We sell radio-control parts online under our own brand. We need a small digital servo with metal gears, which turns an output arm to the angle that the receiver commands, for 450 and 500 class model helicopters, light cars and small robots.

1. Volume: 50,000 a year.
2. At 6 V it gives 0.44 N·m at stall and turns 60° in 0.1 s unloaded.
3. It holds 1.5 kg steadily on a 10 mm arm, in air of up to 40 °C. The arm may also load the output with 44 N from any side.
4. Commanded travel is at least 120°. Driving against the end of travel must not harm the inside.
5. Supply is 4.8 to 6 V from the receiver, 7.5 W at most. Command is by pulses, neutral at 1520 µs, at up to 330 Hz.
6. The lead reaches at least 160 mm and ends in a three-way plug for 0.64 mm square pins at 2.54 mm pitch.
7. The body drops into a panel opening of 36.5 × 15.5 mm. Four screws on 42.4 × 7.8 mm hold it, through standard grommets made for 4.1 mm holes in a 2 mm plate.
8. Room above the panel is 54 mm long and 15 mm high, output included. Room below is 22 mm deep.
9. Existing arms must fit: 25-tooth spline, 5.9 mm across, with an M3 screw.
10. Mass is in the 25 g class, and no more than 30 g with the lead.
11. Single servos go out in padded envelopes, and must work after a 1 m drop in that packing. A 10 N pull on the lead must not reach the connections inside.
12. Customers should be able to change worn gears with a small screwdriver instead of returning the servo.

The maker is a small-drives firm with moulding, turning, milling, gear cutting, stamping and electronics assembly. Its suppliers cover die casting, sintering, metal injection moulding, heat treatment, plating, springs, magnets, motors, bearings, fasteners and cable sets.

## Design

**What the arm asks of the drive**

Stall torque is 0.44 N·m, which is 44 N on a 10 mm arm. The steady load is 1.5 kg × 9.81 × 0.01 m = 0.15 N·m, a third of that. Sixty degrees in 0.1 s is 100 rpm. Teeth and stops are sized at stall, and the winding's temperature at the steady load.

The opening leaves about 13 mm inside 1 mm walls, so the motor can be 12 mm across. I choose a coreless one, 13 mm long, with 3.3 mN·m at stall and 20,500 rpm. An iron-cored motor has a heavier rotor, and the gearing multiplies its inertia by the square of the ratio at every correction. The speed calls for about 200:1.

**Folding 202:1 into 35 mm**

Three stages would need 5.9:1 each. To keep its wheel near 12 mm, the last pinion would have seven teeth of module 0.3. Its root circle of 1.65 mm leaves no usable wall round a 1.5 mm pin. I use four stages: 7:40, 9:36, 9:36 and 14:31, or 202:1.

In a straight row their centres add up to 29.6 mm, and motor and output wheel bring the row to about 42 mm. So the train folds back: the first and third gears share a middle pin, and the second gear stands almost over the motor. Motor and output axes are then 16.05 mm apart.

The last centre distance is 9 mm, the others about 7. At 7 mm the first wheel, 6.15 mm in radius, would cut into the output shaft. At 9 mm it clears the 4.8 mm shaft by 0.45 mm.

**A bearing above the motor pinion**

The second gear's axis is only 0.3 mm from the motor's, so no fixed pin can stand in the deck there. Hanging the gear from the cover alone would let it tilt. A moulded hood over the motor pinion carries its lower journal, and a brass bush in the cover the upper one. The second wheel is hat-shaped and fits over the hood.

The tooth forces push this gear away from the first across its play. That stage therefore has longer teeth at 20°; the others use 25°. The hood's seat is held to −0.03/+0.035 mm by grinding its core pin to suit the first shots.

**Aluminium wheels, separate pinions**

Wheels are 7075-T6, hobbed and hard anodised. Steel would weigh 2.8 times as much. The last two pinions are 42CrMo4, bought heat-treated so that bores and journals stay true. The first is phosphor bronze and runs directly on the pin; the motor's is brass.

One-piece gears would need pinion teeth cut right up to a larger wheel, where a hob can't run out. Each compound gear's pinion is hobbed full length and its shortened teeth are pressed into a toothed hole in the wheel, 0.02 mm tight.

The last mesh carries 0.44 / 0.0062 = 71 N. With all of it at the tip of one output tooth, the root sees 6 × 71 × 0.9 / (3 × 0.63²) = about 320 MPa, against some 500 MPa yield. That covers single stalls; the fatigue strength is only about 160 MPa, so how many stalls the teeth outlast has still to be worked out. The middle pin bends with 45 N × 4.55 mm / 0.331 mm³ = about 620 MPa, or 650 with the radial forces. It is hardened to 60 HRC.

**Output shaft, stops and angle**

Plain bushes would be simpler, but their wear shows directly at the arm. I use two ball bearings, 6 × 10 × 2.5 and 4 × 7 × 2 mm, about 12 mm apart. With 44 N near the spline's top and the tooth force in the worst direction, the upper takes about 62 + 38 = 100 N and the lower 18 + 40 = 58 N. The shaft floats 0.15 mm, so the case screws can't preload the pair.

A 1.5 mm hardened pin in the output wheel meets two posts on the deck, 90° each side of neutral. At stall it takes 0.44 / 0.0043 = 102 N and bends at 102 × 1.75 / 0.331 = about 540 MPa, where hardened steel yields above 1,000. The program halts 5° earlier.

A potentiometer with a hollow rotor sits under the deck on the output axis. An angle chip would tie the board's position to that axis and put a magnet near the motor. The shaft's flat slides in the rotor's D-hole, so no end load reaches the wiper. Its 320° track outlasts the 180° between stops.

**A case that opens from both sides**

Gears go in from above, motor and electronics from below. Two shells would need the deck as a loose piece, so there are three mouldings: cover, case with deck, and lid. At 50,000 a year tools are justified, and PA6-GF30 gives stiff 1 mm walls. An aluminium middle would carry heat better, but adds mass.

The mounting tabs belong to the cover, which also holds the upper bearing, so most of the arm's side load stays in one moulding. Two dowels line the cover up with the deck before pin and journal reach their bushes. Four 1.4 × 20 mm screws run from the lid through the case and hold 4.3 mm deep in the cover.

**Board and lead**

An 18 × 12 mm board lies under the potentiometer. It pulses the motor at 40 kHz, so current flows on between pulses. After 2 s of stall it cuts the current from 1.2 to 0.4 A. In a hot servo 2 s would be too long: the winding, about 0.65 g of copper or 0.25 J/K, gains up to 29 K a second from 7.2 W, and from 108 °C under the steady load it would pass its limit of 125 °C in 0.6 s. So the program must also keep a running estimate of the winding's temperature, for air of 40 °C, and cut as soon as this reaches 120 °C, which takes 0.4 s from 108 °C. At switch-on the estimate must start at 120 °C, as the plug may have been pulled just after a cut, so full torque comes only once it has fallen. Neither is in the model yet. Motor and sensor wires have slack, so the board swings out. The lead leaves through a soft strain relief that squeezes the cores, and the lid crushes its neck.

**Assembly and gear changes**

One bush, the lower bearing and the motor go into the case first, then the potentiometer and the wired board. The first gear slides under the hood, the middle pin goes through it, and second gear, output gear and third gear follow from above. Pin, journals and teeth are greased as they go in. Then come the cover with its two bushes and bearing, programming of neutral, lid and screws. For a gear change, the four screws release the cover and the gears lift out in reverse.

**Check against the brief**

- Stall torque: 3.3 mN·m × 202 × 0.68, less 3% in the electronics, is 0.44 N·m. There is no margin and the gear efficiency is assumed: to be tested.
- Speed: 20,500 / 202 = 101 rpm, 60° in 0.099 s, which leaves only 1 ms for gear drag and starting. From rest it is missed: the winding's 0.65 g at a radius of 4.9 mm is 0.16 g·cm², and starting it with 3.3 mN·m, which falls as the speed rises, costs about 10 ms, so 60° takes 0.11 s. Measured in full motion, it is to be tested. A lower ratio would cost stall torque, which has no margin, so I ask the buyer whether the 0.1 s counts from rest: if it does, or if drag alone uses up the 1 ms, a motor winding of fewer, thicker turns must go in before release, with the program's current limits reset to give the same torques within 7.5 W from the supply.
- Steady load: 0.4 A in 5 Ω is 0.8 W cold, but 1.1 W at 108 °C, where copper has a third more resistance, plus ripple. I estimate the winding at 108 °C in 40 °C air, against a limit of 125 °C: to be worked out again with that heat, then tested.
- Side load of 44 N: bearing ratings to be confirmed with the supplier, then tested.
- Travel: met, 170° commanded.
- Driving against the end of travel: the pin holds at stall by the sum above; the moulded posts, and hits at full speed, are to be tested.
- Power: the program limits the motor to 1.2 A, and 6 V × 1.2 A plus 0.1 W of logic is 7.3 W. A limit 3% too high would use up the rest, so the errors of shunt and converter are to be worked out before release.
- Supply range and command pulses: to be tested on the first boards.
- Lead and plug: met, 180 mm and the required pitch.
- Opening: met, the body is 35.8 × 15.3 mm at its foot. The strain relief stands out 3.2 mm, so that end goes in first, tilted; the diagonal above it is 36.1 mm.
- Mounting holes: met, 4.1 mm in 2 mm tabs, on 42.4 × 7.8 mm.
- Room: met, 48.5 mm long, 13.4 mm above the tabs' underside, which leaves 1.6 mm for the grommets' flanges, and 19.6 mm below it over the screw heads.
- Arm fit: met, 25 teeth, 5.9 mm, M3.
- Mass: met, 25.65 g with lead and grease.
- Drop and lead pull: to be tested.
- Volume: moulding, bar turning and hobbing suit 50,000 a year; the shop's capacity is to be confirmed.
- Gear change: only four cross-recess screws to undo; whether the crushed dowel holes centre the cover again is to be tested.

Weak spots that stay open: the third stage's flanks reach an estimated 930 MPa at stall, just past first yield, so the aluminium wheels wear first; a wider third wheel must bring this down. There is no slip clutch, and a hard crash can break teeth. The output rocks by an estimated 1.7° while the motor stands. The case has no seals. I ask the buyer whether these last three will do, or a clutch, closer meshes and seals must go in; the answer isn't in yet.

The earlier cut in an already hot servo shortens the time at full torque, and after switch-on even a cold one has to wait for it. It rests on an estimated heat capacity, and driving against the end of travel must not harm the inside, so how soon it has to come is to be tested before release. The model also lacks the winding of fewer, thicker turns, with its reset current limits, that the speed may call for.

design.py (build123d, millimetres) builds the pieces and their assembly, and ends with product, the parts list, where each made piece names the folder of its shop programs. Its other words: bodies: what moves as one, the first standing still; joins: how the copies of a body hold; joints: a tree, each at 0 in the pose drawn; stops: copies that meet at the end of a range; couples: gears, screws, belts and cables; cables: drawn only; order: each copy with the way it comes from, and how far; show: about six seconds of the product at work; yearly: how many are made in a year; spec: the ratings, loads, sizes and flows of such a product; drives: what moves each axis; tools: tool points with their payload; tolerances: datums, sizes and fits that matter, by piece. Part 1 of 2:

FILE: design.py
"""Digital metal-gear hobby servo, 25 g class: 0.44 N m and 60 degrees in 0.1 s at 6 V."""

import math

from build123d import *


# Case. The three mouldings are drawn at their heights above the floor; the lead leaves at -x.
LENGTH, WIDTH, CORNER = 35.5, 15.0, 0.8  # at the main seam
WALL = 1.0
DRAFT = 0.5
PLAY = 0.05  # a side, between a lip or rib and what it locates
LEAD_IN = 0.2
MARGIN = 0.2  # left between faces that must not meet, for the scatter of two mouldings
LID_BOTTOM, LID_TOP, SEAM = 0.25, 1.7, 16.6
LID_FLOOR = 1.1
FLARE = (SEAM - LID_TOP) * math.tan(math.radians(DRAFT))
FOOT_LENGTH, FOOT_WIDTH = LENGTH + 2 * FLARE, WIDTH + 2 * FLARE
LID_BEVEL, SEAM_BEVEL, NOTCH_D, HEAD_SEAT = 0.4, 0.1, 2.8, 0.9
SCREW_X, SCREW_Y, SCREW_HEAD_D = 16.4, 6.15, 2.5
SCREW_D, SCREW_L, SCREW_PITCH = 1.4, 20.0, 0.45
SCREW_HOLE, SCREW_PILOT, SCREW_BOSS = 1.6, 1.2, 3.7
RECESS_D, RECESS_TIP, RECESS_DEPTH, RECESS_W = 1.5, 0.5, 0.7, 0.36  # a screw's cross recess
LIP_T, LIP_H, LIP_FROM = 0.8, 0.8, 11.6
# Two dowels of the case carry the cover's seats into line with the deck's, before the gear pins reach their bushes; they crush the flats of hexagonal holes
DOWEL_X, DOWEL_Y, DOWEL_D, DOWEL_H, DOWEL_BOSS, DOWEL_CORE = 14.1, 5.7, 1.4, 2.8, 2.6, 0.9

# Gear cover. The tabs fit the usual mini-servo bay of 36.5 x 15.5 with four grommets.
TAB_Z, TAB_T, OVER_TABS = 19.6, 2.0, 48.5
MOUNT_X, MOUNT_Y, MOUNT_D, MOUNT_SLOT = 21.2, 3.9, 4.1, 2.6
EAVES, RIDGE, RIDGE_X, STEP_X, STEP_Z = 25.4, 28.4, 9.4, 10.3, 27.4
PLATFORM_Z, PLATFORM_FROM, PLATFORM_TO, PLATFORM_W = 28.9, -13.4, 14.3, 13.6
END_BEVEL, SIDE_BEVEL, BLEND, FINE_BLEND, TAB_BLEND = 27, 5, 0.25, 0.12, 0.4
BOSS_D, BOSS_TOP, SHAFT_HOLE = 12.0, 29.3, 6.3
FRAME_X, FRAME_L, FRAME_H, FRAME_RIM = 7.25, 8.7, 0.3, 0.4
LABEL_L, LABEL_W, LABEL_R, LABEL_T = 7.7, 12.6, 0.8, 0.2

# Deck, motor and potentiometer
DECK_Z, DECK_TOP = 15.0, 16.0
MOTOR_D, MOTOR_L, MOTOR_SHAFT, MOTOR_SHAFT_L, NOSE_D, NOSE_H = 12.0, 13.0, 1.0, 2.6, 4.0, 0.6
MOTOR_SCREW_Y, MOTOR_SCREW_D, MOTOR_SCREW_L, MOTOR_SCREW_HEAD = 4.5, 1.6, 3.0, (3.2, 1.3)
MOTOR_PINION_L, MOTOR_BACK_H, SHAFT_PLAY = 1.5, 0.6, 0.05
MOTOR_TAG_X, MOTOR_TAG_Y, MOTOR_TAG_L, MOTOR_TAG_W, TAG_T = -3.0, 3.0, 0.7, 1.4, 0.3
COIL_D, COIL_T, COIL_L, COIL_Z, AIR_GAP = 10.2, 0.4, 8.0, -11.4, 0.15  # the ironless winding, round the fixed magnet
# The potentiometer has a hollow rotor with the standard D-hole of 4 by 3.5; it grips the output's flat lightly and slides along it
POT_W, POT_H, POT_CORNER, POT_TOP, POT_PLAY = 11.0, 2.1, 1.0, 13.0, 0.01
POT_ROTOR_D, POT_FLOAT, POT_FLAT, POT_PEG_Y, POT_PEG_D, POT_PEG_H = 5.4, 0.1, 1.5, -5.0, 0.8, 0.8
POT_DISC_D, POT_DISC_T = 8.0, 0.7  # the rotor's disc carries the wiper
POT_TAG_Y, POT_TAG_L, POT_TAG_W, POT_PITCH = 4.3, 2.0, 1.0, 2.0
POT_Z, POT_RIB_X, POT_SCREW_R, POT_SCREW_L, POT_SCREW_HEAD, POT_BOSS = POT_TOP - POT_H, 3.0, 6.7, 3.0, (4.2, 1.0), 3.2

# Gear train, 202:1: module, pinion's teeth, wheel's teeth and wheel's face of each stage
STAGES = [(0.3, 7, 40, 0.8), (0.3, 9, 36, 1.0), (0.3, 9, 36, 2.6), (0.4, 14, 31, 3.0)]
# The second stage has longer teeth: the tooth forces always push the second gear away from the first, across its play in the hood
PRESSURE_ANGLES = [25, 20, 25, 25]
SHIFT, TOPPINGS, WHEEL_SHIFTS = 0.5, [0.15, 0.1, 0.15, 0.15], [-0.5, -0.4, -0.5, -0.5]  # pinions are shifted out and topped, wheels shifted in
BACKLASHES = [0.08, 0.06, 0.04, 0.075]  # once anodised; wide at the motor, which must never bind, and at the output, whose ball bearings don't yield to run-out
ANODISING = 0.025  # half of it grows outward on each flank
THINNING = [backlash + ANODISING + 2 * m * (SHIFT + shift) * math.tan(math.radians(angle))  # all comes off the wheels' teeth
            for (m, *_), backlash, shift, angle in zip(STAGES, BACKLASHES, WHEEL_SHIFTS, PRESSURE_ANGLES)]
CENTRES = [m * (pinion + wheel) / 2 for m, pinion, wheel, _ in STAGES]
RATIOS = [wheel / pinion for _, pinion, wheel, _ in STAGES]
FACES = [stage[3] for stage in STAGES]
PINION_D = [m * (pinion + 2 + 2 * SHIFT - 2 * topping) for (m, pinion, _, _), topping in zip(STAGES, TOPPINGS)]
WHEEL_D = [m * (wheel + 2 + 2 * shift) for (m, _, wheel, _), shift in zip(STAGES, WHEEL_SHIFTS)]
OUTPUT_X = -6.0
MIDDLE_X = OUTPUT_X + CENTRES[3]
SECOND_X = MIDDLE_X + CENTRES[1]
MOTOR_X = MIDDLE_X + CENTRES[0]
GRIP, SHAFT_GRIP, PIN_GRIP = 0.02, 0.015, 0.01  # interference of the press fits; the lighter ones are for the motor's shaft and the stop pin, in reamed holes
ROOT_FILLET = 0.4  # in modules: the height of the fillet that the hob leaves at the foot of a tooth
PIN_D, MIDDLE_PIN_L = 1.5, 12.0  # the first and third gears turn on the middle pin
FIRST_BORE, SLEEVE_BORE = 1.54, 1.55  # as reamed; pressing closes each to its running fit on the pin, the thin sleeve the most
JOURNAL_D, JOURNAL_L, JOURNAL_EDGE, HOOD_SEAT_D = 1.47, 1.7, 0.15, 1.53  # the second gear turns with its pinion's own journals, in the hood and in a bush of the cover
HOOD_SEAT_BAND = [-0.03, 0.035]  # its core pin is ground to suit the first shots
SLEEVE_D, SLEEVE_FLANGE_D, SLEEVE_FLANGE_T = 2.5, 3.1, 0.3  # the third pinion's bronze sleeve is pressed in up to its flange
BUSH_D, BUSH_L, BUSH_FLANGE_D, BUSH_FLANGE_T, BUSH_BOSS, BUSH_SINK = 2.8, 1.2, 3.6, 0.2, 4.6, 0.3  # the middle pin is a push fit in its two
DECK_BUSH_Z = 16.5
MIDDLE_PIN_Z = DECK_BUSH_Z - BUSH_L
# Each gear has END_PLAY under it and floats by 0.15 in all; gears that overlap lie GEAR_GAP or more apart
END_PLAY, GEAR_GAP, TOOTH_EDGE = 0.05, 0.45, 0.1
WHEEL_Z = [DECK_BUSH_Z + BUSH_FLANGE_T + END_PLAY]  # undersides of the four wheels
WHEEL_Z.append(WHEEL_Z[0] + FACES[0] + GEAR_GAP)
THIRD_Z = WHEEL_Z[1] + FACES[1] + GEAR_GAP
GEAR_TOP = THIRD_Z + FACES[3]
WHEEL_Z += [GEAR_TOP + GEAR_GAP + END_PLAY, THIRD_Z]
TRAIN_TOP = WHEEL_Z[2] + FACES[2] + TOOTH_EDGE  # the pinions' ends take the thrust, clear of the third wheel
COVER_BUSH_Z = TRAIN_TOP + END_PLAY + BUSH_FLANGE_T
HAT_D, HAT_BORE, HAT_T, HAT_MOUTH, HAT_MOUTH_L = 6.3, 3.8, 1.2, 5.5, 0.45  # the second wheel's crown, over the hood
HAT_Z = GEAR_TOP - HAT_T
# Each gear's pinion: its length, and the diameter and length of the spigot that its wheel is pressed on
PINIONS = {
    1: (THIRD_Z - END_PLAY - WHEEL_Z[0], 3.0, FACES[0]),
    2: (TRAIN_TOP - END_PLAY - HAT_Z, 3.0, HAT_T),
    3: (TRAIN_TOP - THIRD_Z, 5.8, FACES[2] + TOOTH_EDGE),
}
# The hood over the motor pinion carries the second gear; the first wheel slides in under it by SLIDE_IN
HOOD_D, HOOD_FOOT, HOOD_EAVES, HOOD_BORE, PIN_BOSS, SLIDE_IN = 5.1, 6.0, 18.25, 3.6, 3.1, 1.1
HOOD_Z, POCKET_X, POCKET_Z = WHEEL_Z[1], MOTOR_X - MOTOR_D / 3, 4.0

# Output. The spline is the standard 25T servo spline, 5.9 across, with an M3 thread for the arm's screw.
SPLINE_TEETH, SPLINE_D, SPLINE_TOP, SPLINE_CHAMFER = 25, 5.9, 33.0, 0.45
SPLINE_ROOT_D = 5.35  # its grooves are right-angled
RUN_OUT_D, RUN_OUT_W = 5.2, 0.5  # groove under the spline
ARM_THREAD, ARM_PITCH, ARM_SINK = 3.0, 0.5, 3.6
ARM_THREAD_L, ARM_DRILL, ARM_DRILL_L = 5.0, 2.5, 6.0
ARM_DRILL_TIP = ARM_DRILL_L + ARM_DRILL / 2 / math.tan(math.radians(118 / 2))
# Both bearings are pressed home in their mouldings, and the shaft slides into them
UPPER_BEARING, UPPER_Z = (6.0, 10.0, 2.5), COVER_BUSH_Z  # MR106: bore, outside, width
LOWER_BEARING, LOWER_HOUSING = (4.0, 7.0, 2.0), 8.8  # MR74
LOWER_Z = DECK_TOP - LOWER_BEARING[2]
BEARING_PLAY, OUTPUT_FLOAT = 0.006, 0.15  # the float lies under the upper bearing, so that the case screws can't preload the pair
RING_T, RING_RELIEF = 0.5, 0.1  # a shoulder bears on one ring of a bearing and stands back from the other
UPPER_SHAFT_D, LOWER_SHAFT_D, STUB_CHAMFER = 6.5, 4.8, 0.3  # between the wheel and each bearing
STUB_Z, FLAT_TOP = POT_Z - STUB_CHAMFER - POT_FLOAT, POT_TOP + 0.5
SPLINE_FROM = UPPER_Z + UPPER_BEARING[2] + RUN_OUT_W
TRAVEL = 90  # each way from neutral to the stops
# The stop pin stands in the wheel's underside, among the teeth that never mesh, and beds into a hollow at each end of its track on the deck
STOP_D, STOP_L, STOP_R, STOP_BED, TRACK_D, POST_L = 1.5, 6.0, 4.3, 0.2, 10.7, 4.5
TRACK_TOP = THIRD_Z - GEAR_GAP

# Board, with the holes of its wires in its own coordinates
BOARD_L, BOARD_W, BOARD_T, BOARD_X, BOARD_Z, BOARD_CUT = 18.0, 12.0, 0.8, -7.5, 6.7, 3.2
REST_XS, REST_Y, RIB_T = (-12.5, 0.6), 4.9, 0.8
LID_POST_Y, LID_POST = 5.6, (1.3, 1.6)
LID_KEY_AT, LID_KEY, LID_KEY_TOP = (-10.0, -4.0), (2.0, 0.8), 4.5  # turned round, the lid stands on the motor with this key and stays open
LEAD_HOLES = [(-4.5, y) for y in (-2.0, 0, 2.0)]  # signal, supply, ground
MOTOR_HOLES = [(x, 2.25) for x in (-1.7, 1.8)]
POT_HOLES = [(OUTPUT_X - BOARD_X + k * POT_PITCH, -4.9) for k in (-1, 0, 1)]  # 3.3 V, wiper, ground
LEAD_DRILL, WIRE_DRILL = 0.8, 0.6

# Lead. The plug is the three-way JR pattern, for 0.64 square pins at 2.54 pitch.
CORE_D, LEAD_Z, LEAD_L = 1.2, 3.1, 180
MOTOR_WIRE_D, POT_WIRE_D, MOTOR_WIRE_BEND, POT_WIRE_BEND = 0.8, 0.6, 3.0, 1.9
POT_LOOP_XS = (-10.3, -2.0, -2.1)  # where each sensor wire turns back
LEAD_SQUEEZE, NECK_SQUEEZE = 0.25, 0.5  # the strain relief grips the cores, and the lid crushes its neck onto them
RELIEF_W, RELIEF_H, RELIEF_R, RELIEF_T, RELIEF_OUT = 6.2, 3.9, 0.6, 1.3, 3.2
RELIEF_ROOT, RELIEF_TIP = (5.4, 3.0, 0.5), (4.9, 2.4, 0.5)  # width, height and corner of its taper
RELIEF_NECK_W, NOTCH_H, RELIEF_BACK_T = 5.2, 2 * (LEAD_Z - LID_TOP), 0.8
PLUG_L, PLUG_W, PLUG_T, PLUG_PITCH, PLUG_GRIP_L, PLUG_GRIP = 14.0, 7.9, 2.6, 2.54, 5.5, 0.25
PLUG_KEY, PLUG_MOUTH, WINDOW_L, WINDOW_W, LATCH_W = 0.5, 1.0, 5.2, 1.8, 1.2
SOCKET_W, SOCKET_L, SOCKET_X, SOCKET_HOLE, CRIMP_L, CRIMP_D = 1.6, 4.6, 8.6, 0.7, 4.0, 1.4

UP = (Align.CENTER, Align.CENTER, Align.MIN)
DOWN = (Align.CENTER, Align.CENTER, Align.MAX)
SCREWS = [(sx * SCREW_X, sy * SCREW_Y) for sx in (-1, 1) for sy in (-1, 1)]
DOWELS = [(side * DOWEL_X, -side * DOWEL_Y) for side in (-1, 1)]
POT_SCREWS = [(OUTPUT_X + side * POT_SCREW_R, 0) for side in (-1, 1)]
RESTS = [(x, side * (REST_Y + WIDTH / 2) / 2) for x in REST_XS for side in (-1, 1)]


def level(z):
    return Plane.XY.offset(z)


def polar(r, angle):
    return (r * math.cos(angle), r * math.sin(angle))


def flank(stage, teeth, shift, tip_d, thinning=0.0, relief=0.0):
    """One involute flank from root to tip, as (radius, angle from the tooth's middle). With a relief, it starts that many modules above the root."""
    module, alpha = STAGES[stage][0], math.radians(PRESSURE_ANGLES[stage])
    base, root = module * teeth / 2 * math.cos(alpha), module * (teeth / 2 - 1.25 + shift + relief)
    half = (math.pi / 2 + 2 * shift * math.tan(alpha) - thinning / module) / teeth + math.tan(alpha) - alpha
    start = max(base, root)
    points = []
    for r in (start, start + 0.4 * (tip_d / 2 - start), tip_d / 2):
        roll = math.acos(base / r)
        points.append((r, half - math.tan(roll) + roll))
    return [(root, half)] + points if root < base else points


def toothed(teeth, side):
    """The face of a gear with the given flank, a tooth on +x."""
    pitch = 2 * math.pi / teeth
    with BuildSketch(mode=Mode.PRIVATE) as gear:
        with BuildLine():
            for k in range(teeth):
                at = k * pitch
                rising, falling = ([polar(r, at + way * a) for r, a in side] for way in (-1, 1))
                for points in (rising, falling):
                    ThreePointArc(points[-3:])
                    if len(points) > 3:
                        Line(points[:2])
                ThreePointArc(rising[-1], polar(side[-1][0], at), falling[-1])
                ThreePointArc(falling[0], polar(side[0][0], at + pitch / 2), polar(side[0][0], at + pitch - side[0][1]))
        make_face()
    return gear.sketch


def wheel_face(stage):
    teeth = STAGES[stage][2]
    return toothed(teeth, flank(stage, teeth, WHEEL_SHIFTS[stage], WHEEL_D[stage], THINNING[stage]))


def wheel_phase(stage):
    """How far a wheel is turned to mesh. Pinions stand with a tooth on +x; the second wheel's pinion lies on its -x side, the others' on their +x side."""
    _, pinion_teeth, wheel_teeth, _ = STAGES[stage]
    meets_tooth = stage == 1 or pinion_teeth % 2 == 0
    if not meets_tooth:
        return 0
    return 180 if wheel_teeth % 2 else 180 / wheel_teeth


def socket_outline(gear):
    """The toothed hole in a gear's wheel, a press fit on the shortened teeth of its pinion: it follows their round tips, and clears their root fillets."""
    teeth = STAGES[gear][1]
    side = flank(gear, teeth, SHIFT, PINIONS[gear][1] - GRIP, GRIP, ROOT_FILLET)
    tooth = [(r, -a) for r, a in side] + [(side[-1][0], 0)] + side[::-1]
    return [polar(r, 2 * math.pi * k / teeth + a - math.radians(wheel_phase(gear - 1))) for k in range(teeth) for r, a in tooth]


def turned(profile):
    """The half section (radius, height) of a round piece, to be revolved about z."""
    with BuildSketch(Plane.XZ, mode=Mode.PRIVATE) as section:
        Polygon(*profile, align=None)
    return section.sketch


def seat(d, depth, lead_in=LEAD_IN):
    """The room of a round seat that opens at z = 0 and runs up, with its lead-in."""
    with BuildPart(mode=Mode.PRIVATE) as room:
        revolve(turned([(0, 0), (d / 2 + lead_in, 0), (d / 2, lead_in), (d / 2, depth), (0, depth)]), Axis.Z)
    return room.part


def roof(inset):
    """The cover between its side walls, up to the sloping roof; with an inset, the room inside."""
    with BuildPart(mode=Mode.PRIVATE) as body:
        start = SEAM if inset else TAB_Z
        with BuildSketch(level(start)):
            RectangleRounded(LENGTH - 2 * inset, WIDTH - 2 * inset, CORNER)
        extrude(amount=RIDGE - start + 1, taper=DRAFT)
        with BuildSketch(Plane.XZ):
            end, shift = LENGTH / 2, inset / 3
            top = [(end, EAVES), (STEP_X - shift, STEP_Z), (RIDGE_X - shift, RIDGE), (-RIDGE_X + shift, RIDGE), (-end, EAVES)]
            Polygon((-end, 0), (end, 0), *[(x, z - inset) for x, z in top], align=None)
        extrude(amount=WIDTH, both=True, mode=Mode.INTERSECT)
    return body.part


def platform(inset):
    """The bevelled platform on the roof; with an inset, the room under it."""
    drop, shorter = PLATFORM_Z - EAVES, inset * math.tan(math.radians(45 - END_BEVEL / 2))
    with BuildPart(mode=Mode.PRIVATE) as body:
        for down in (drop, 0):
            with BuildSketch(level(PLATFORM_Z - inset - down)):
                with Locations(((PLATFORM_FROM + PLATFORM_TO) / 2, 0)):
                    Rectangle(PLATFORM_TO - PLATFORM_FROM + 2 * (down * math.tan(math.radians(END_BEVEL)) - shorter),
                              PLATFORM_W + 2 * (down * math.tan(math.radians(SIDE_BEVEL)) - inset))
        loft(ruled=True)
        if not inset:
            fillet([e for e in body.edges() if e.center().Z > EAVES + 0.1], BLEND)
    return body.part


def tabs():
    """The two mounting tabs, with four open holes."""
    with BuildPart(mode=Mode.PRIVATE) as plate:
        with BuildSketch(level(TAB_Z)):
            RectangleRounded(OVER_TABS, WIDTH, CORNER)
        extrude(amount=TAB_T, taper=DRAFT)
        with BuildSketch(level(TAB_Z)):
            with GridLocations(2 * MOUNT_X, 2 * MOUNT_Y, 2, 2):
                Circle(MOUNT_D / 2)
            with GridLocations(OVER_TABS, 2 * MOUNT_Y, 2, 2):
                Rectangle(OVER_TABS - 2 * MOUNT_X, MOUNT_SLOT)
        extrude(amount=TAB_T, mode=Mode.SUBTRACT)
        fillet([e for e in plate.edges() if abs(e.center().X) > OVER_TABS / 2 - 0.1 and abs(e.center().Z - TAB_Z - TAB_T / 2) < 0.1 and abs(e.center().Y) < WIDTH / 2 - 2 * CORNER], BLEND)
        fillet(plate.edges().group_by(Axis.Z)[-1], FINE_BLEND)
    return plate.part


def tab_roots():
    """The blend between each tab and its end wall, which runs out round the corners."""
    top = TAB_Z + TAB_T
    with BuildPart(mode=Mode.PRIVATE) as roots:
        with BuildSketch(level(TAB_Z)):
            RectangleRounded(LENGTH, WIDTH, CORNER)
        extrude(amount=TAB_T + 2 * TAB_BLEND, taper=DRAFT)
        with Locations((0, 0, top)):
            Box(LENGTH + 3 * TAB_BLEND, WIDTH + 3 * TAB_BLEND, TAB_T, align=DOWN)
        fillet([e for e in roots.edges().filter_by_position(Axis.Z, top - 0.01, top + 0.01) if abs(e.center().X) < LENGTH / 2 and abs(e.center().Y) < WIDTH / 2], TAB_BLEND)
        with Locations((0, 0, top - TAB_BLEND)):
            Box(OVER_TABS, WIDTH - 3 * FINE_BLEND, 3 * TAB_BLEND, align=UP, mode=Mode.INTERSECT)
    return roots.part


def cover_skin():
    """The gear cover's outer shape as one solid."""
    with BuildPart(mode=Mode.PRIVATE) as skin:
        add(roof(0))
        fillet([e for e in skin.edges() if e.bounding_box().min.Z > EAVES - 0.1], BLEND)
        with BuildSketch(level(TAB_Z)):
            RectangleRounded(LENGTH, WIDTH, CORNER)
        extrude(amount=SEAM - TAB_Z)
        add(tabs())
        add(tab_roots())
        add(platform(0))
        # Boss round the spline, blended at its rim and its foot
        with Locations((OUTPUT_X, 0, PLATFORM_Z)):
            Cylinder(BOSS_D / 2, BOSS_TOP - PLATFORM_Z, align=UP)
        fillet(skin.edges().group_by(Axis.Z)[-1], BLEND)
        fillet([e for e in skin.edges().filter_by(GeomType.CIRCLE) if abs(e.radius - BOSS_D / 2) < 0.01 and abs(e.arc_center.Z - PLATFORM_Z) < 0.01], FINE_BLEND)
        add(label_frame())
    return skin.part


def label_frame():
    """The raised frame round the label, with a rounded rim."""
    with BuildPart(mode=Mode.PRIVATE) as frame:
        with BuildSketch(level(PLATFORM_Z - BLEND)):
            with Locations((FRAME_X, 0)):
                RectangleRounded(FRAME_L, PLATFORM_W, BLEND)
        extrude(amount=BLEND + FRAME_H)
        with BuildSketch(level(PLATFORM_Z)):
            with Locations((FRAME_X, 0)):
                RectangleRounded(FRAME_L - 2 * FRAME_RIM, PLATFORM_W - 2 * FRAME_RIM, FRAME_RIM)
        extrude(amount=FRAME_H, mode=Mode.SUBTRACT)
        fillet(frame.edges().group_by(Axis.Z)[-1], FINE_BLEND)
    return frame.part


def corners(d):
    """In plan, a circle round each of the four screws, filled out to its corner."""
    with BuildSketch(mode=Mode.PRIVATE) as plan:
        with GridLocations(2 * SCREW_X + 2 * d, 2 * SCREW_Y + 2 * d, 2, 2):
            RectangleRounded(3 * d, 3 * d, d / 2)
    return plan.sketch


def inner_plan(inset=0.0, dowels=False):
    """The room inside walls and screw bosses at the main seam, less an inset, with rounded corners; above the deck, the dowels' bosses stand in it."""
    with BuildSketch(mode=Mode.PRIVATE) as plan:
        Rectangle(LENGTH - 2 * WALL, WIDTH - 2 * WALL)
        add(corners(SCREW_BOSS), mode=Mode.SUBTRACT)
        if dowels:
            with Locations([(x + math.copysign(DOWEL_BOSS, x), y + math.copysign(DOWEL_BOSS, y)) for x, y in DOWELS]):
                RectangleRounded(3 * DOWEL_BOSS, 3 * DOWEL_BOSS, DOWEL_BOSS / 2, mode=Mode.SUBTRACT)
        offset(amount=-inset - WALL / 2, kind=Kind.INTERSECTION)
        offset(amount=WALL / 2)
    return plan.sketch


def make_gear_cover():
    bearing_r, wheel_room = UPPER_BEARING[1] / 2, WHEEL_D[3] / 2 + MARGIN + PLAY
    with BuildPart(mode=Mode.PRIVATE) as room:
        add(roof(WALL))
        add(platform(WALL))
        with BuildSketch(level(SEAM)):
            add(inner_plan(-0.02, dowels=True))
        extrude(amount=PLATFORM_Z - SEAM, taper=DRAFT, mode=Mode.INTERSECT)
        # The side walls are hollowed beside the output wheel
        with Locations((OUTPUT_X, 0, SEAM)):
            Cone(wheel_room + PLAY, wheel_room, GEAR_TOP + GEAR_GAP - SEAM, align=UP)
        # Bearing housing, tied to both side walls and to the bosses of the gear pins
        with BuildSketch(level(UPPER_Z)):
            with Locations((OUTPUT_X, 0)):
                Circle(bearing_r + WALL)
                Rectangle(UPPER_BEARING[0], WIDTH)
            with Locations(((OUTPUT_X + SECOND_X) / 2, 0)):
                Rectangle(SECOND_X - OUTPUT_X, RIB_T)
            with Locations((MIDDLE_X, 0), (SECOND_X, 0)):
                Rectangle(RIB_T, WIDTH)
                Circle(BUSH_BOSS / 2)
        extrude(amount=PLATFORM_Z - UPPER_Z, mode=Mode.SUBTRACT)
    with BuildPart() as cover:
        add(cover_skin())
        add(room.part, mode=Mode.SUBTRACT)
        with Locations((OUTPUT_X, 0, UPPER_Z)):
            add(seat(UPPER_BEARING[1] - GRIP, UPPER_BEARING[2]), mode=Mode.SUBTRACT)
            Cylinder(bearing_r - RING_T, UPPER_BEARING[2] + RING_RELIEF, align=UP, mode=Mode.SUBTRACT)
            Cylinder(SHAFT_HOLE / 2, BOSS_TOP - UPPER_Z, align=UP, mode=Mode.SUBTRACT)
        for x, pin_top in ((MIDDLE_X, MIDDLE_PIN_Z + MIDDLE_PIN_L), (SECOND_X, HAT_Z + PINIONS[2][0] + JOURNAL_L)):
            with Locations((x, 0, COVER_BUSH_Z)):
                add(seat(BUSH_D, BUSH_L + MARGIN), mode=Mode.SUBTRACT)
                Cylinder((PIN_D + MARGIN) / 2, pin_top + MARGIN + PLAY - COVER_BUSH_Z, align=UP, mode=Mode.SUBTRACT)
        with Locations([(x, y, SEAM) for x, y in SCREWS]):
            add(seat(SCREW_PILOT, EAVES - WALL - SEAM), mode=Mode.SUBTRACT)
        with Locations([(x, y, SEAM) for x, y in DOWELS]):
            Cone(DOWEL_D / 2 + LEAD_IN, DOWEL_D / 2 - LEAD_IN, 2 * LEAD_IN, align=UP, mode=Mode.SUBTRACT)
            Cylinder(DOWEL_CORE / 2, EAVES - WALL - SEAM, align=UP, mode=Mode.SUBTRACT)
        with BuildSketch(level(SEAM)):
            with Locations(DOWELS):
                RegularPolygon((DOWEL_D - GRIP) / 2, 6, major_radius=False)
        extrude(amount=DOWEL_H + MARGIN, mode=Mode.SUBTRACT)
    return cover.part


def end_lips():
    """In plan, a lip inside each end wall that runs round the bosses and a short way along the sides."""
    with BuildSketch(mode=Mode.PRIVATE) as plan:
        add(inner_plan(PLAY, dowels=True))
        add(inner_plan(PLAY + LIP_T, dowels=True), mode=Mode.SUBTRACT)
        Rectangle(2 * LIP_FROM, WIDTH, mode=Mode.SUBTRACT)
    return plan.sketch


def lips(plan, height):
    """Locating lips with a lead-in."""
    with BuildPart(mode=Mode.PRIVATE) as body:
        extrude(plan, amount=height)
        chamfer(body.edges().group_by(Axis.Z)[-1], LEAD_IN)
    return body.part


def stop_track():
    """A horseshoe wall round the stop pin's track, with a post at each end; it leaves the first wheel room to slide in."""
    outside, face = WIDTH / 2 - WALL - PLAY, STOP_D / 2 - STOP_BED
    with BuildPart(mode=Mode.PRIVATE) as wall:
        with BuildSketch(level(DECK_TOP)):
            with Locations((OUTPUT_X, 0)):
                RegularPolygon(outside, 8, major_radius=False, rotation=22.5)
                Circle(TRACK_D / 2, mode=Mode.SUBTRACT)
            with Locations((OUTPUT_X + face, 0)):
                Rectangle(LENGTH, WIDTH, align=(Align.MIN, Align.CENTER), mode=Mode.SUBTRACT)
                Rectangle(POST_L - face, 2 * outside, align=(Align.MIN, Align.CENTER))
            with Locations((OUTPUT_X, 0)):
                Circle(LOWER_BEARING[1] / 2 + LEAD_IN, mode=Mode.SUBTRACT)
            with Locations((MIDDLE_X - SLIDE_IN, 0)):
                Circle(WHEEL_D[0] / 2 + MARGIN, mode=Mode.SUBTRACT)
            with Locations([(OUTPUT_X - GRIP, side * STOP_R) for side in (-1, 1)]):
                Circle(STOP_D / 2 + GRIP, mode=Mode.SUBTRACT)
        extrude(amount=TRACK_TOP - DECK_TOP)
    return wall.part


def hood():
    """The hood over the motor pinion, open toward the first wheel, with the boss of the second gear's journal."""
    foot, r, boss_r, top = HOOD_FOOT / 2, HOOD_D / 2, PIN_BOSS / 2, HAT_Z - END_PLAY
    with BuildPart(mode=Mode.PRIVATE) as cone:
        revolve(turned([(0, DECK_TOP), (foot, DECK_TOP), (r + PLAY, DECK_TOP + foot - r), (r, HOOD_EAVES), (boss_r, HOOD_EAVES + r - boss_r), (0, HOOD_EAVES + r - boss_r)]), Axis.Z)
    with BuildPart(mode=Mode.PRIVATE) as body:
        with Locations((SECOND_X, 0, 0)):
            add(cone.part)
        with Locations((MIDDLE_X, 0, DECK_TOP)):
            Cone(WHEEL_D[0] / 2 + MARGIN, WHEEL_D[0] / 2 + MARGIN + PLAY, top - DECK_TOP, align=UP, mode=Mode.SUBTRACT)
        with Locations([(MOTOR_X, side * MOTOR_SCREW_Y, DECK_TOP) for side in (-1, 1)]):
            Cylinder((MOTOR_SCREW_HEAD[0] + MARGIN) / 2, WALL, align=UP, mode=Mode.SUBTRACT)
        with Locations((SECOND_X, 0, HOOD_Z)):
            Cylinder(boss_r, top - HOOD_Z, align=UP)
    return body.part


def make_case():
    rest_z, boss_z = BOARD_Z + BOARD_T + MARGIN, POT_Z + PLAY
    with BuildPart(mode=Mode.PRIVATE) as room:
        with BuildSketch(level(LID_TOP)):
            add(inner_plan(-FLARE))
        extrude(amount=DECK_Z - LID_TOP, taper=DRAFT)
        fillet(room.edges().group_by(Axis.Z)[-1], BLEND)
        # Curved wall of the motor's pocket, tied to both side walls
        with BuildSketch(level(POCKET_Z)):
            with Locations((MOTOR_X, 0)):
                Circle(MOTOR_D / 2 + WALL)
            with Locations((POCKET_X, 0)):
                Rectangle(MOTOR_D * 2, WIDTH * 2, align=(Align.MIN, Align.CENTER), mode=Mode.SUBTRACT)
                Rectangle(RIB_T, WIDTH, align=(Align.MAX, Align.CENTER))
        extrude(amount=DECK_Z - POCKET_Z, taper=-DRAFT, mode=Mode.SUBTRACT)
        # Pad under the deck's bush, and housing of the lower bearing
        with Locations((MIDDLE_X, 0, DECK_Z)):
            Cylinder(BUSH_BOSS / 2, WALL / 2, align=DOWN, mode=Mode.SUBTRACT)
        with Locations((OUTPUT_X, 0, POT_TOP)):
            Cone(LOWER_HOUSING / 2, LOWER_HOUSING / 2 + PLAY, DECK_Z - POT_TOP, align=UP, mode=Mode.SUBTRACT)
        # Ribs that keep the board on the lid's posts
        with BuildSketch(level(rest_z)):
            with Locations(RESTS):
                Rectangle(RIB_T, WIDTH / 2 - REST_Y)
        extrude(amount=DECK_Z - rest_z, taper=-DRAFT, mode=Mode.SUBTRACT)
        # Ribs that brace the housing and hold the potentiometer square, and the bosses of its two screws, which end just short so that the heads clamp it
        with BuildSketch(level(boss_z)):
            with Locations((OUTPUT_X - POT_RIB_X, 0), (OUTPUT_X + POT_RIB_X, 0)):
                Rectangle(RIB_T, WIDTH)
            with Locations((OUTPUT_X, 0)):  # only on this side, so that the peg lets it in one way round
                Rectangle(RIB_T, WIDTH / 2, align=(Align.CENTER, Align.MIN))
            with Locations((-LENGTH / 2, 0)):
                Rectangle(LENGTH / 2 + MIDDLE_X, RIB_T, align=(Align.MIN, Align.CENTER))
            with Locations(POT_SCREWS):
                Circle(POT_BOSS / 2)
            with Locations(POT_SCREWS[1]):
                Rectangle(POT_BOSS, POT_BOSS, align=(Align.MIN, Align.CENTER))
        extrude(amount=DECK_Z - boss_z, mode=Mode.SUBTRACT, taper=-DRAFT)
        with Locations((OUTPUT_X, 0, POT_TOP)):
            Box(POT_W + 2 * POT_PLAY, POT_W + 2 * POT_PLAY, POT_H, align=DOWN)
        with BuildSketch(level(boss_z)):
            with Locations((OUTPUT_X, 0)):
                Rectangle(POT_W + 2 * LEAD_IN, POT_W + 2 * LEAD_IN)
        extrude(amount=2 * LEAD_IN, taper=30)
        with Locations((MOTOR_X, 0, POCKET_Z)):
            Cone(MOTOR_D / 2 + PLAY + FLARE, MOTOR_D / 2 + PLAY, DECK_Z - POCKET_Z, align=UP)
    with BuildPart() as case:
        with BuildSketch(level(LID_TOP)):
            RectangleRounded(FOOT_LENGTH, FOOT_WIDTH, CORNER + FLARE)
        extrude(amount=SEAM - LID_TOP, taper=DRAFT)
        chamfer(case.edges().group_by(Axis.Z)[-1], SEAM_BEVEL)
        add(room.part, mode=Mode.SUBTRACT)
        with BuildSketch(level(DECK_TOP)):
            add(inner_plan(PLAY, dowels=True))
        extrude(amount=SEAM - DECK_TOP, mode=Mode.SUBTRACT)
        # On the deck: lips, dowels, stops, hood and the boss of the middle pin's bush
        add(lips(level(DECK_TOP) * end_lips(), SEAM + LIP_H - DECK_TOP))
        with Locations([(x, y, SEAM) for x, y in DOWELS]):
            Cylinder(DOWEL_D / 2, DOWEL_H, align=UP)
        chamfer(case.edges().group_by(Axis.Z)[-1], BUSH_SINK)
        add(stop_track())
        add(hood())
        with Locations((MIDDLE_X, 0, DECK_TOP)):
            Cylinder(BUSH_BOSS / 2, DECK_BUSH_Z - DECK_TOP, align=UP)
        add(case_openings(), mode=Mode.SUBTRACT)
        # Seats of the lower bearing, the deck's bush and the second gear's journal, and holes for the potentiometer's screws
        with Locations(Location((OUTPUT_X, 0, DECK_TOP), (180, 0, 0))):
            add(seat(LOWER_BEARING[1] - GRIP, LOWER_BEARING[2]), mode=Mode.SUBTRACT)
        with Locations(Location((MIDDLE_X, 0, DECK_BUSH_Z), (180, 0, 0))):
            add(seat(BUSH_D, BUSH_L), mode=Mode.SUBTRACT)
        with Locations(Location((SECOND_X, 0, HAT_Z - END_PLAY), (180, 0, 0))):
            add(seat(HOOD_SEAT_D, JOURNAL_L + MARGIN, LEAD_IN / 2), mode=Mode.SUBTRACT)
        with Locations([(x, y, boss_z) for x, y in POT_SCREWS]):
            add(seat(SCREW_PILOT, POT_SCREW_L + WALL / 2, LEAD_IN / 2), mode=Mode.SUBTRACT)
    return case.part


def case_openings():
    """All that passes through the case's deck and walls."""
    with BuildPart(mode=Mode.PRIVATE) as holes:
        with Locations([(x, y, LID_TOP) for x, y in SCREWS]):
            Cone(SCREW_HOLE / 2 + FLARE, SCREW_HOLE / 2, SEAM - LID_TOP, align=UP)
        with Locations((MOTOR_X, 0, DECK_Z)):
            add(seat(NOSE_D + GRIP, NOSE_H + 2 * PLAY, LEAD_IN / 2))
        with Locations(((MOTOR_X + SECOND_X) / 2, 0, DECK_Z)):
            Cylinder(HOOD_BORE / 2, HOOD_Z - DECK_Z, align=UP)
        with Locations((MOTOR_X, -MOTOR_SCREW_Y, DECK_Z), (MOTOR_X, MOTOR_SCREW_Y, DECK_Z)):
            Cylinder((MOTOR_SCREW_D + MARGIN) / 2, DECK_TOP - DECK_Z, align=UP)
        with Locations((OUTPUT_X, 0, POT_TOP)):
            Cylinder(LOWER_BEARING[1] / 2 - RING_T, LOWER_Z - POT_TOP, align=UP)
        # Notch for the strain relief
        with BuildSketch(Plane.YZ.offset(-FOOT_LENGTH / 2)):
            with Locations((0, LEAD_Z)):
                Trapezoid(RELIEF_NECK_W + 2 * PLAY, NOTCH_H, 89)
        extrude(amount=WALL + 0.1)
    return holes.part


def make_lid():
    with BuildPart() as lid:
        with BuildSketch(level(LID_TOP)):
            RectangleRounded(FOOT_LENGTH, FOOT_WIDTH, CORNER + FLARE)
        extrude(amount=LID_BOTTOM - LID_TOP)
        # A notch at each corner takes the screw's head
        with BuildSketch():
            add(corners(NOTCH_D))
        extrude(amount=HEAD_SEAT, mode=Mode.SUBTRACT)
        fillet(lid.edges().group_by(Axis.Z)[0], LID_BEVEL)
        # Tray, with lips that enter the case, posts that hold the board, and the key
        with BuildSketch(level(LID_FLOOR)):
            add(inner_plan(PLAY - FLARE))
        extrude(amount=LID_TOP - LID_FLOOR, mode=Mode.SUBTRACT)
        with BuildSketch(level(LID_FLOOR), mode=Mode.PRIVATE) as rim:
            add(inner_plan(PLAY - FLARE))
            add(inner_plan(PLAY - FLARE + LIP_T), mode=Mode.SUBTRACT)
            with Locations((-LENGTH / 2, 0)):
                Rectangle(4 * WALL, RELIEF_W + 2 * MARGIN, mode=Mode.SUBTRACT)
            with Locations((MOTOR_X, 0)):
                Rectangle(MOTOR_D * 0.6, WIDTH, mode=Mode.SUBTRACT)
                Rectangle(2 * MOTOR_D, MOTOR_D * 0.4, mode=Mode.SUBTRACT)
        add(lips(rim.sketch, LID_TOP + LIP_H - LID_FLOOR))
        with BuildSketch(level(LID_FLOOR)):
            with Locations([(x, side * LID_POST_Y) for x in REST_XS for side in (-1, 1)]):
                Rectangle(*LID_POST)
        extrude(amount=BOARD_Z - LID_FLOOR, taper=2 * DRAFT)
        with BuildSketch(level(LID_FLOOR)):
            with Locations(LID_KEY_AT):
                Rectangle(*LID_KEY)
        extrude(amount=LID_KEY_TOP - LID_FLOOR, taper=DRAFT)
        with Locations([(x, y, 0) for x, y in SCREWS]):
            Cylinder(SCREW_HOLE / 2, LID_TOP, align=UP, mode=Mode.SUBTRACT)
    return lid.part


def make_label():
    with BuildPart() as label:
        with BuildSketch():
            RectangleRounded(LABEL_L, LABEL_W, LABEL_R)
        extrude(amount=LABEL_T)
    return label.part

def lead_passage(beyond=0.0):
    """The way of the three cores through the strain relief."""
    with BuildPart(mode=Mode.PRIVATE) as way:
        with BuildSketch(Plane.YZ.offset(-RELIEF_OUT)):
            SlotOverall(3 * CORE_D, CORE_D - LEAD_SQUEEZE)
        extrude(amount=RELIEF_OUT + WALL + RELIEF_BACK_T + beyond)
    return way.part


def make_strain_relief():
    """The origin lies on the lead's axis, in the outer face of the case."""
    with BuildPart() as relief:
        with BuildSketch(Plane.YZ):
            RectangleRounded(RELIEF_W, RELIEF_H, RELIEF_R)
        extrude(amount=-RELIEF_T)
        fillet(relief.edges().group_by(Axis.X)[0], 0.35)
        for x, size in ((-RELIEF_T, RELIEF_ROOT), (-RELIEF_OUT, RELIEF_TIP)):
            with BuildSketch(Plane.YZ.offset(x)):
                RectangleRounded(*size)
        loft(ruled=True)
        fillet(relief.edges().group_by(Axis.X)[0], BLEND)
        # Neck and inner flange
        with BuildSketch(Plane.YZ):
            RectangleRounded(RELIEF_NECK_W, NOTCH_H + NECK_SQUEEZE, 0.3)
        extrude(amount=WALL + PLAY)
        with BuildSketch(Plane.YZ.offset(WALL + PLAY)):
            RectangleRounded(RELIEF_W, RELIEF_H, RELIEF_R)
        extrude(amount=RELIEF_BACK_T - PLAY)
        add(lead_passage(), mode=Mode.SUBTRACT)
    return relief.part


def output_profile():
    """The output gear's blank, from the end of its stub to the top of the spline."""
    stub_r, journal_r, wheel_r = (LOWER_BEARING[0] - BEARING_PLAY) / 2, (UPPER_BEARING[0] - BEARING_PLAY) / 2, WHEEL_D[3] / 2
    shoulder, journal_top = UPPER_Z - OUTPUT_FLOAT, SPLINE_FROM - RUN_OUT_W
    points = [(stub_r - STUB_CHAMFER, STUB_Z), (stub_r, STUB_Z + STUB_CHAMFER), (stub_r, DECK_TOP), (LOWER_SHAFT_D / 2, DECK_TOP), (LOWER_SHAFT_D / 2, WHEEL_Z[3]),
              (wheel_r, WHEEL_Z[3]), (wheel_r, GEAR_TOP), (UPPER_SHAFT_D / 2, GEAR_TOP), (UPPER_SHAFT_D / 2, shoulder), (journal_r, shoulder),
              (journal_r, journal_top - LEAD_IN), (journal_r - LEAD_IN, journal_top), (RUN_OUT_D / 2, journal_top), (RUN_OUT_D / 2, SPLINE_FROM),
              (SPLINE_D / 2, SPLINE_FROM), (SPLINE_D / 2, SPLINE_TOP - SPLINE_CHAMFER), (SPLINE_D / 2 - SPLINE_CHAMFER, SPLINE_TOP)]
    return [(r, z - STUB_Z) for r, z in points]


def make_output_gear():
    """The origin lies in the stub's end. The stop pin and the sensor's flat lie toward +x, so that the sensor is at mid-track when the pin is midway."""
    top = SPLINE_TOP - STUB_Z
    with BuildPart() as gear:
        revolve(turned([(0, 0), *output_profile(), (0, top)]), Axis.Z)
        with BuildSketch(level(WHEEL_Z[3] - STUB_Z)):
            Circle(WHEEL_D[3])
            add(wheel_face(3), mode=Mode.SUBTRACT)
        extrude(amount=FACES[3], mode=Mode.SUBTRACT)
        with Locations((STOP_R, 0, WHEEL_Z[3] - STUB_Z)):  # hole for the stop pin
            add(seat(STOP_D - PIN_GRIP, FACES[3], TOOTH_EDGE), mode=Mode.SUBTRACT)
        with BuildSketch(level(SPLINE_FROM - STUB_Z)):
            with PolarLocations(SPLINE_ROOT_D / 2, SPLINE_TEETH):
                Polygon((0, 0), (RUN_OUT_W, -RUN_OUT_W), (RUN_OUT_W, RUN_OUT_W), align=None)
        extrude(amount=SPLINE_TOP - SPLINE_FROM, mode=Mode.SUBTRACT)
        # Countersunk M3 hole for the arm's screw
        sink = (ARM_SINK - ARM_THREAD) / 2
        revolve(turned([(0, top), (ARM_SINK / 2, top), (ARM_THREAD / 2, top - sink), (ARM_THREAD / 2, top - ARM_THREAD_L), (ARM_DRILL / 2, top - ARM_THREAD_L),
                        (ARM_DRILL / 2, top - ARM_DRILL_L), (0, top - ARM_DRILL_TIP)]), Axis.Z, mode=Mode.SUBTRACT)
        # Flat for the potentiometer's D-hole, with its lead-in
        with BuildSketch(Plane.XZ):
            Polygon((POT_FLAT - STUB_CHAMFER, 0), (LOWER_SHAFT_D, 0), (LOWER_SHAFT_D, FLAT_TOP - STUB_Z), (POT_FLAT, FLAT_TOP - STUB_Z), (POT_FLAT, STUB_CHAMFER), align=None)
        extrude(amount=LOWER_SHAFT_D, both=True, mode=Mode.SUBTRACT)
    return gear.part


def plain_wheel(gear):
    with BuildPart() as wheel:
        with BuildSketch():
            add(wheel_face(gear - 1))
            Polygon(*socket_outline(gear), align=None, mode=Mode.SUBTRACT)
        extrude(amount=FACES[gear - 1])
    return wheel.part


def make_first_wheel():
    return plain_wheel(1)


def hat_mouth():
    """The mouth of the second wheel's hollow, which follows the hood."""
    return [(HAT_MOUTH / 2, 0), (HAT_MOUTH / 2, HAT_MOUTH_L), (HAT_BORE / 2, HAT_MOUTH_L + (HAT_MOUTH - HAT_BORE) / 2)]


def make_second_wheel():
    crown = HAT_Z - WHEEL_Z[1]
    with BuildPart() as wheel:
        extrude(wheel_face(1), amount=FACES[1])
        Cylinder(HAT_D / 2, crown + HAT_T, align=UP)
        chamfer(wheel.edges().group_by(Axis.Z)[-1], LEAD_IN)
        revolve(turned([(0, 0), *hat_mouth(), (HAT_BORE / 2, crown), (0, crown)]), Axis.Z, mode=Mode.SUBTRACT)
        with BuildSketch(level(crown)):
            Polygon(*socket_outline(2), align=None)
        extrude(amount=HAT_T, mode=Mode.SUBTRACT)
    return wheel.part


def make_third_wheel():
    return plain_wheel(3)


def pinion_profile(gear):
    """The blank of a gear's pinion, from the spigot's end at z = 0 to the free end."""
    length, spigot_d, spigot_l = PINIONS[gear]
    r, e = PINION_D[gear] / 2, TOOTH_EDGE
    return [(spigot_d / 2 - e, 0), (spigot_d / 2, e), (spigot_d / 2, spigot_l), (r, spigot_l), (r, length - e), (r - e, length)]


def bored(profile, bore):
    """A blank's half section with a through hole, chamfered at both ends."""
    length, r, e = profile[-1][1], bore / 2, TOOTH_EDGE
    return [(r, e), (r + e, 0), *profile, (r + e, length), (r, length - e)]


def pinion(stage, section):
    teeth = STAGES[stage][1]
    with BuildPart() as body:
        revolve(turned(section), Axis.Z)
        extrude(toothed(teeth, flank(stage, teeth, SHIFT, PINION_D[stage] + 0.01)), amount=max(z for _, z in section), both=True, mode=Mode.INTERSECT)
    return body.part


def make_first_pinion():
    return pinion(1, bored(pinion_profile(1), FIRST_BORE))


def second_pinion_profile():
    """The solid blank, with a journal at each end."""
    r, e, length = JOURNAL_D / 2, JOURNAL_EDGE, PINIONS[2][0]
    return [(r - e, -JOURNAL_L), (r, e - JOURNAL_L), (r, 0), *pinion_profile(2), (r, length), (r, length + JOURNAL_L - e), (r - e, length + JOURNAL_L)]


def make_second_pinion():
    profile = second_pinion_profile()
    return pinion(2, [(0, profile[0][1]), *profile, (0, profile[-1][1])])


def make_third_pinion():
    with BuildPart() as body:
        add(pinion(3, bored(pinion_profile(3), SLEEVE_D)))
        Cylinder(SLEEVE_FLANGE_D / 2 + PLAY, SLEEVE_FLANGE_T, align=UP, mode=Mode.SUBTRACT)
    return body.part


def sleeve_profile():
    r, length = (SLEEVE_D + GRIP) / 2, PINIONS[3][0] - TOOTH_EDGE
    return [(SLEEVE_FLANGE_D / 2, 0), (SLEEVE_FLANGE_D / 2, SLEEVE_FLANGE_T), (r, SLEEVE_FLANGE_T), (r, length - 2 * LEAD_IN), (r - LEAD_IN / 2, length)]


def make_sleeve():
    with BuildPart() as sleeve:
        revolve(turned(bored(sleeve_profile(), SLEEVE_BORE)), Axis.Z)
    return sleeve.part


def motor_pinion_profile():
    r, e = PINION_D[0] / 2, TOOTH_EDGE
    return [(r - e, 0), (r, e), (r, MOTOR_PINION_L - e), (r - e, MOTOR_PINION_L)]


def make_motor_pinion():
    return pinion(0, bored(motor_pinion_profile(), MOTOR_SHAFT - SHAFT_GRIP))


def bush_profile():
    r = (BUSH_D + GRIP) / 2
    return [(BUSH_FLANGE_D / 2, -BUSH_FLANGE_T), (BUSH_FLANGE_D / 2, 0), (r, 0), (r, BUSH_L - LEAD_IN), (r - LEAD_IN / 2, BUSH_L)]


def make_pin_bush():  # its shank is knurled, and its mouth countersunk to catch the pin
    r = PIN_D / 2
    with BuildPart() as bush:
        revolve(turned([(r, BUSH_SINK - BUSH_FLANGE_T), (r + BUSH_SINK, -BUSH_FLANGE_T), *bush_profile(), (r, BUSH_L)]), Axis.Z)
    return bush.part


def make_board():
    with BuildPart() as board:
        with BuildSketch():
            Polygon(*board_outline(), align=None)
            with Locations(LEAD_HOLES):
                Circle(LEAD_DRILL / 2, mode=Mode.SUBTRACT)
            with Locations(MOTOR_HOLES + POT_HOLES):
                Circle(WIRE_DRILL / 2, mode=Mode.SUBTRACT)
        extrude(amount=BOARD_T)
    return board.part


def board_outline():
    """Two corners are cut off to clear the screw bosses."""
    x, y, cut = BOARD_L / 2, BOARD_W / 2, BOARD_CUT
    return [(x, -y), (x, y), (cut - x, y), (-x, y - cut), (-x, cut - y), (cut - x, -y)]


# Bought parts


def dowel(d, length):
    with BuildPart() as pin:
        Cylinder(d / 2, length, align=UP)
        chamfer(pin.edges().filter_by(GeomType.CIRCLE), d / 10)
    return pin.part


def make_middle_pin():
    return dowel(PIN_D, MIDDLE_PIN_L)


def make_stop_pin():
    return dowel(STOP_D, STOP_L)


def inner_ring(bore, outside, width):
    with BuildPart() as ring:
        Cylinder(bore / 2 + RING_T, width, align=UP)
        Cylinder(bore / 2, width, align=UP, mode=Mode.SUBTRACT)
    return ring.part


def outer_ring(bore, outside, width):  # balls and cage are drawn as part of it, a little back from both faces
    inside, land, back = bore / 2 + RING_T + PLAY, outside / 2 - RING_T, MARGIN
    with BuildPart() as ring:
        revolve(turned([(inside, back), (land, back), (land, 0), (outside / 2, 0), (outside / 2, width), (land, width), (land, width - back), (inside, width - back)]), Axis.Z)
    return ring.part


def make_upper_bearing_inner():
    return inner_ring(*UPPER_BEARING)


def make_upper_bearing_outer():
    return outer_ring(*UPPER_BEARING)


def make_lower_bearing_inner():
    return inner_ring(*LOWER_BEARING)


def make_lower_bearing_outer():
    return outer_ring(*LOWER_BEARING)


def pan_screw(d, length, head_d, head_h):
    with BuildPart() as screw:
        Cylinder(head_d / 2, head_h, align=UP)
        fillet(screw.edges().group_by(Axis.Z)[-1], 0.6 * head_h)
        Cylinder(d / 2, length, align=DOWN)
        chamfer(screw.edges().group_by(Axis.Z)[0], LEAD_IN)
        # Cross recess
        for plane in (Plane.XZ, Plane.YZ):
            with BuildSketch(plane):
                Polygon((-RECESS_D / 2, head_h), (-RECESS_TIP / 2, head_h - RECESS_DEPTH), (RECESS_TIP / 2, head_h - RECESS_DEPTH), (RECESS_D / 2, head_h), align=None)
            extrude(amount=RECESS_W / 2, both=True, mode=Mode.SUBTRACT)
    return screw.part


def make_case_screw():
    return pan_screw(SCREW_D, SCREW_L, SCREW_HEAD_D, HEAD_SEAT)


def make_motor_screw():
    return pan_screw(MOTOR_SCREW_D, MOTOR_SCREW_L, *MOTOR_SCREW_HEAD)


def make_pot_screw():
    return pan_screw(SCREW_D, POT_SCREW_L, *POT_SCREW_HEAD)


def winding(gap):
    """The half section of the rotor's cup-shaped winding and its hub, grown by a gap."""
    outside, inside, floor, hub, top = COIL_D / 2 + gap, COIL_D / 2 - COIL_T - gap, COIL_Z - gap, COIL_Z + 2 * COIL_T + gap, COIL_Z + COIL_L + gap
    return turned([(0, floor), (outside, floor), (outside, top), (inside, top), (inside, hub), (0, hub)])


def make_motor_can():  # the origin lies in its front face; can, magnet and brushes are one solid
    with BuildPart() as can:
        Cylinder(MOTOR_D / 2, MOTOR_L, align=DOWN)
        fillet(can.edges().filter_by(GeomType.CIRCLE), 0.3)
        Cylinder(NOSE_D / 2, NOSE_H, align=UP)
        chamfer(can.edges().group_by(Axis.Z)[-1], LEAD_IN)
        with Locations((0, 0, -MOTOR_L)):
            Cylinder(NOSE_D / 2, MOTOR_BACK_H, align=DOWN)
        with Locations([(MOTOR_TAG_X, side * MOTOR_TAG_Y, -MOTOR_L) for side in (-1, 1)]):
            Box(TAG_T, MOTOR_TAG_W, MOTOR_TAG_L, align=DOWN)
        with Locations((0, -MOTOR_SCREW_Y), (0, MOTOR_SCREW_Y)):
            Cylinder(MOTOR_SCREW_D / 2, MOTOR_SCREW_L, align=DOWN, mode=Mode.SUBTRACT)
        with Locations((0, 0, NOSE_H)):
            Cylinder((MOTOR_SHAFT + SHAFT_PLAY) / 2, NOSE_H + MOTOR_L + MOTOR_BACK_H, align=DOWN, mode=Mode.SUBTRACT)
        revolve(winding(AIR_GAP), Axis.Z, mode=Mode.SUBTRACT)
    return can.part


def make_motor_rotor():  # its shaft runs out through the back, where an anvil takes the force of pressing the pinion on
    with BuildPart() as rotor:
        with Locations((0, 0, MOTOR_SHAFT_L)):
            Cylinder(MOTOR_SHAFT / 2, MOTOR_SHAFT_L + MOTOR_L + MOTOR_BACK_H, align=DOWN)
        chamfer(rotor.edges().group_by(Axis.Z)[-1], 0.1)
        revolve(winding(0), Axis.Z)
    return rotor.part


def make_pot_body():  # the origin lies in its front face
    with BuildPart() as body:
        with BuildSketch():
            RectangleRounded(POT_W, POT_W, POT_CORNER)
            Circle(POT_ROTOR_D / 2 + POT_FLOAT, mode=Mode.SUBTRACT)
        extrude(amount=-POT_H)
        with Locations((0, 0, -POT_H / 2)):
            Cylinder(POT_DISC_D / 2 + POT_FLOAT, POT_DISC_T + 2 * PLAY, mode=Mode.SUBTRACT)
        with Locations((0, POT_PEG_Y)):
            Cylinder(POT_PEG_D / 2, POT_PEG_H, align=UP)
        with Locations([(k * POT_PITCH, POT_TAG_Y, -POT_H) for k in (-1, 0, 1)]):
            Box(POT_TAG_W, TAG_T, POT_TAG_L, align=DOWN)
    return body.part


def make_pot_rotor():  # it floats in the body, and is centred by the output's stub
    with BuildPart() as rotor:
        with BuildSketch():
            Circle(LOWER_BEARING[0] / 2)
            with Locations((POT_FLAT, 0)):
                Rectangle(POT_ROTOR_D, POT_ROTOR_D, align=(Align.MIN, Align.CENTER), mode=Mode.SUBTRACT)
        hole = extrude(amount=-POT_H, mode=Mode.PRIVATE)
        Cylinder(POT_ROTOR_D / 2, POT_H, align=DOWN)
        with Locations((0, 0, -POT_H / 2)):
            Cylinder(POT_DISC_D / 2, POT_DISC_T)
        add(hole, mode=Mode.SUBTRACT)
    return rotor.part


def make_plug_housing():
    """The origin lies on the middle core's axis where it enters; the sockets open toward +x."""
    ways = [k * PLUG_PITCH for k in (-1, 0, 1)]
    along = (Align.MIN, Align.CENTER, Align.CENTER)
    with BuildPart() as plug:
        Box(PLUG_L, PLUG_W, PLUG_T, align=along)
        chamfer(plug.edges().filter_by(Axis.X).group_by(Axis.Z)[0], PLUG_KEY)  # the two bevels key it in the receiver
        with Locations((0, 0, -PLUG_GRIP / 2)):
            Box(PLUG_GRIP_L, PLUG_W + 2 * PLUG_GRIP, PLUG_T + PLUG_GRIP, align=along)
        with Locations([(0, y, 0) for y in ways]):
            Box(SOCKET_X + SOCKET_L, SOCKET_W, SOCKET_W, align=along, mode=Mode.SUBTRACT)
            Box(PLUG_L, PLUG_MOUTH, PLUG_MOUTH, align=along, mode=Mode.SUBTRACT)
        # A window over each socket, with the latch tongue that reaches into it
        with BuildSketch(level(SOCKET_W / 2)):
            with Locations([(PLUG_GRIP_L, y) for y in ways]):
                Rectangle(WINDOW_L, WINDOW_W, align=(Align.MIN, Align.CENTER))
                Rectangle(SOCKET_X - PLUG_GRIP_L, LATCH_W, align=(Align.MIN, Align.CENTER), mode=Mode.SUBTRACT)
        extrude(amount=PLUG_T, mode=Mode.SUBTRACT)
    return plug.part


def make_plug_socket():
    along = (Align.MIN, Align.CENTER, Align.CENTER)
    with BuildPart() as socket:
        Box(SOCKET_L, SOCKET_W, SOCKET_W, align=along)
        with Locations((0.4, 0, 0)):
            Box(SOCKET_L, SOCKET_HOLE, SOCKET_HOLE, align=along, mode=Mode.SUBTRACT)
        with BuildSketch(Plane.YZ):  # crimp barrel
            Circle(CRIMP_D / 2)
        extrude(amount=-CRIMP_L)
    return socket.part


# The lead lies on edge in a loop behind the servo. Each stretch: its length and how far it turns to the left
LOOP = [(14, 0), (20, -180), (64, 0), (33, 180), (19, 0), (19, 180)]
LOOP.append((LEAD_L - sum(length for length, _ in LOOP), 0))
PLUG_Z = PLUG_T / 2 + PLUG_GRIP


def on_loop(run):
    """Place and heading of the middle core, that far from the strain relief."""
    x, y, heading = -FOOT_LENGTH / 2 - RELIEF_OUT, 0, math.pi
    for length, turn in LOOP:
        step = min(max(run, 0), length)
        swing = math.radians(turn) * step / length
        chord = 2 * step / swing * math.sin(swing / 2) if swing else step
        x, y = x + chord * math.cos(heading + swing / 2), y + chord * math.sin(heading + swing / 2)
        heading, run = heading + swing, run - length
    return x, y, heading


def ease(run, start, end):
    t = min(max((run - start) / (end - start), 0), 1)
    return t * t * (3 - 2 * t)


def core_point(k, run):
    """A point of core k (-1 signal, 0 supply, 1 ground): the ribbon turns on edge, lies flat again and fans out to the plug."""
    x, y, heading = on_loop(run)
    roll = math.pi / 2 * (ease(run, 12, 36) - ease(run, LEAD_L - 34, LEAD_L - 10))
    side = k * (CORE_D + (PLUG_PITCH - CORE_D) * ease(run, LEAD_L - 12, LEAD_L))
    z = LEAD_Z + (1.5 * CORE_D - LEAD_Z) * ease(run, 6, 24) + (PLUG_Z - 1.5 * CORE_D) * ease(run, LEAD_L - 12, LEAD_L)
    return Vector(x + side * math.cos(roll) * math.sin(heading), y - side * math.cos(roll) * math.cos(heading), z - side * math.sin(roll))


def way(*stations):
    return [["case", [round(v, 3) for v in point], [round(v, 3) for v in direction]] for point, direction in stations]


def lead_core(k):
    """From its hole in the board, through the strain relief and round the loop to its socket."""
    x, y = LEAD_HOLES[k + 1]
    stations = [((BOARD_X + x, y, BOARD_Z), (0, 0, -1)), ((BOARD_X + x - (BOARD_Z - LEAD_Z), k * CORE_D, LEAD_Z), (-1, 0, 0))]
    for run in range(0, LEAD_L + 1, 6):
        stations.append((core_point(k, run), (core_point(k, min(run + 0.1, LEAD_L)) - core_point(k, max(run - 0.1, 0))).normalized()))
    return way(*stations, (core_point(k, LEAD_L) + Vector(SOCKET_X - CRIMP_L, 0, 0), (1, 0, 0)))
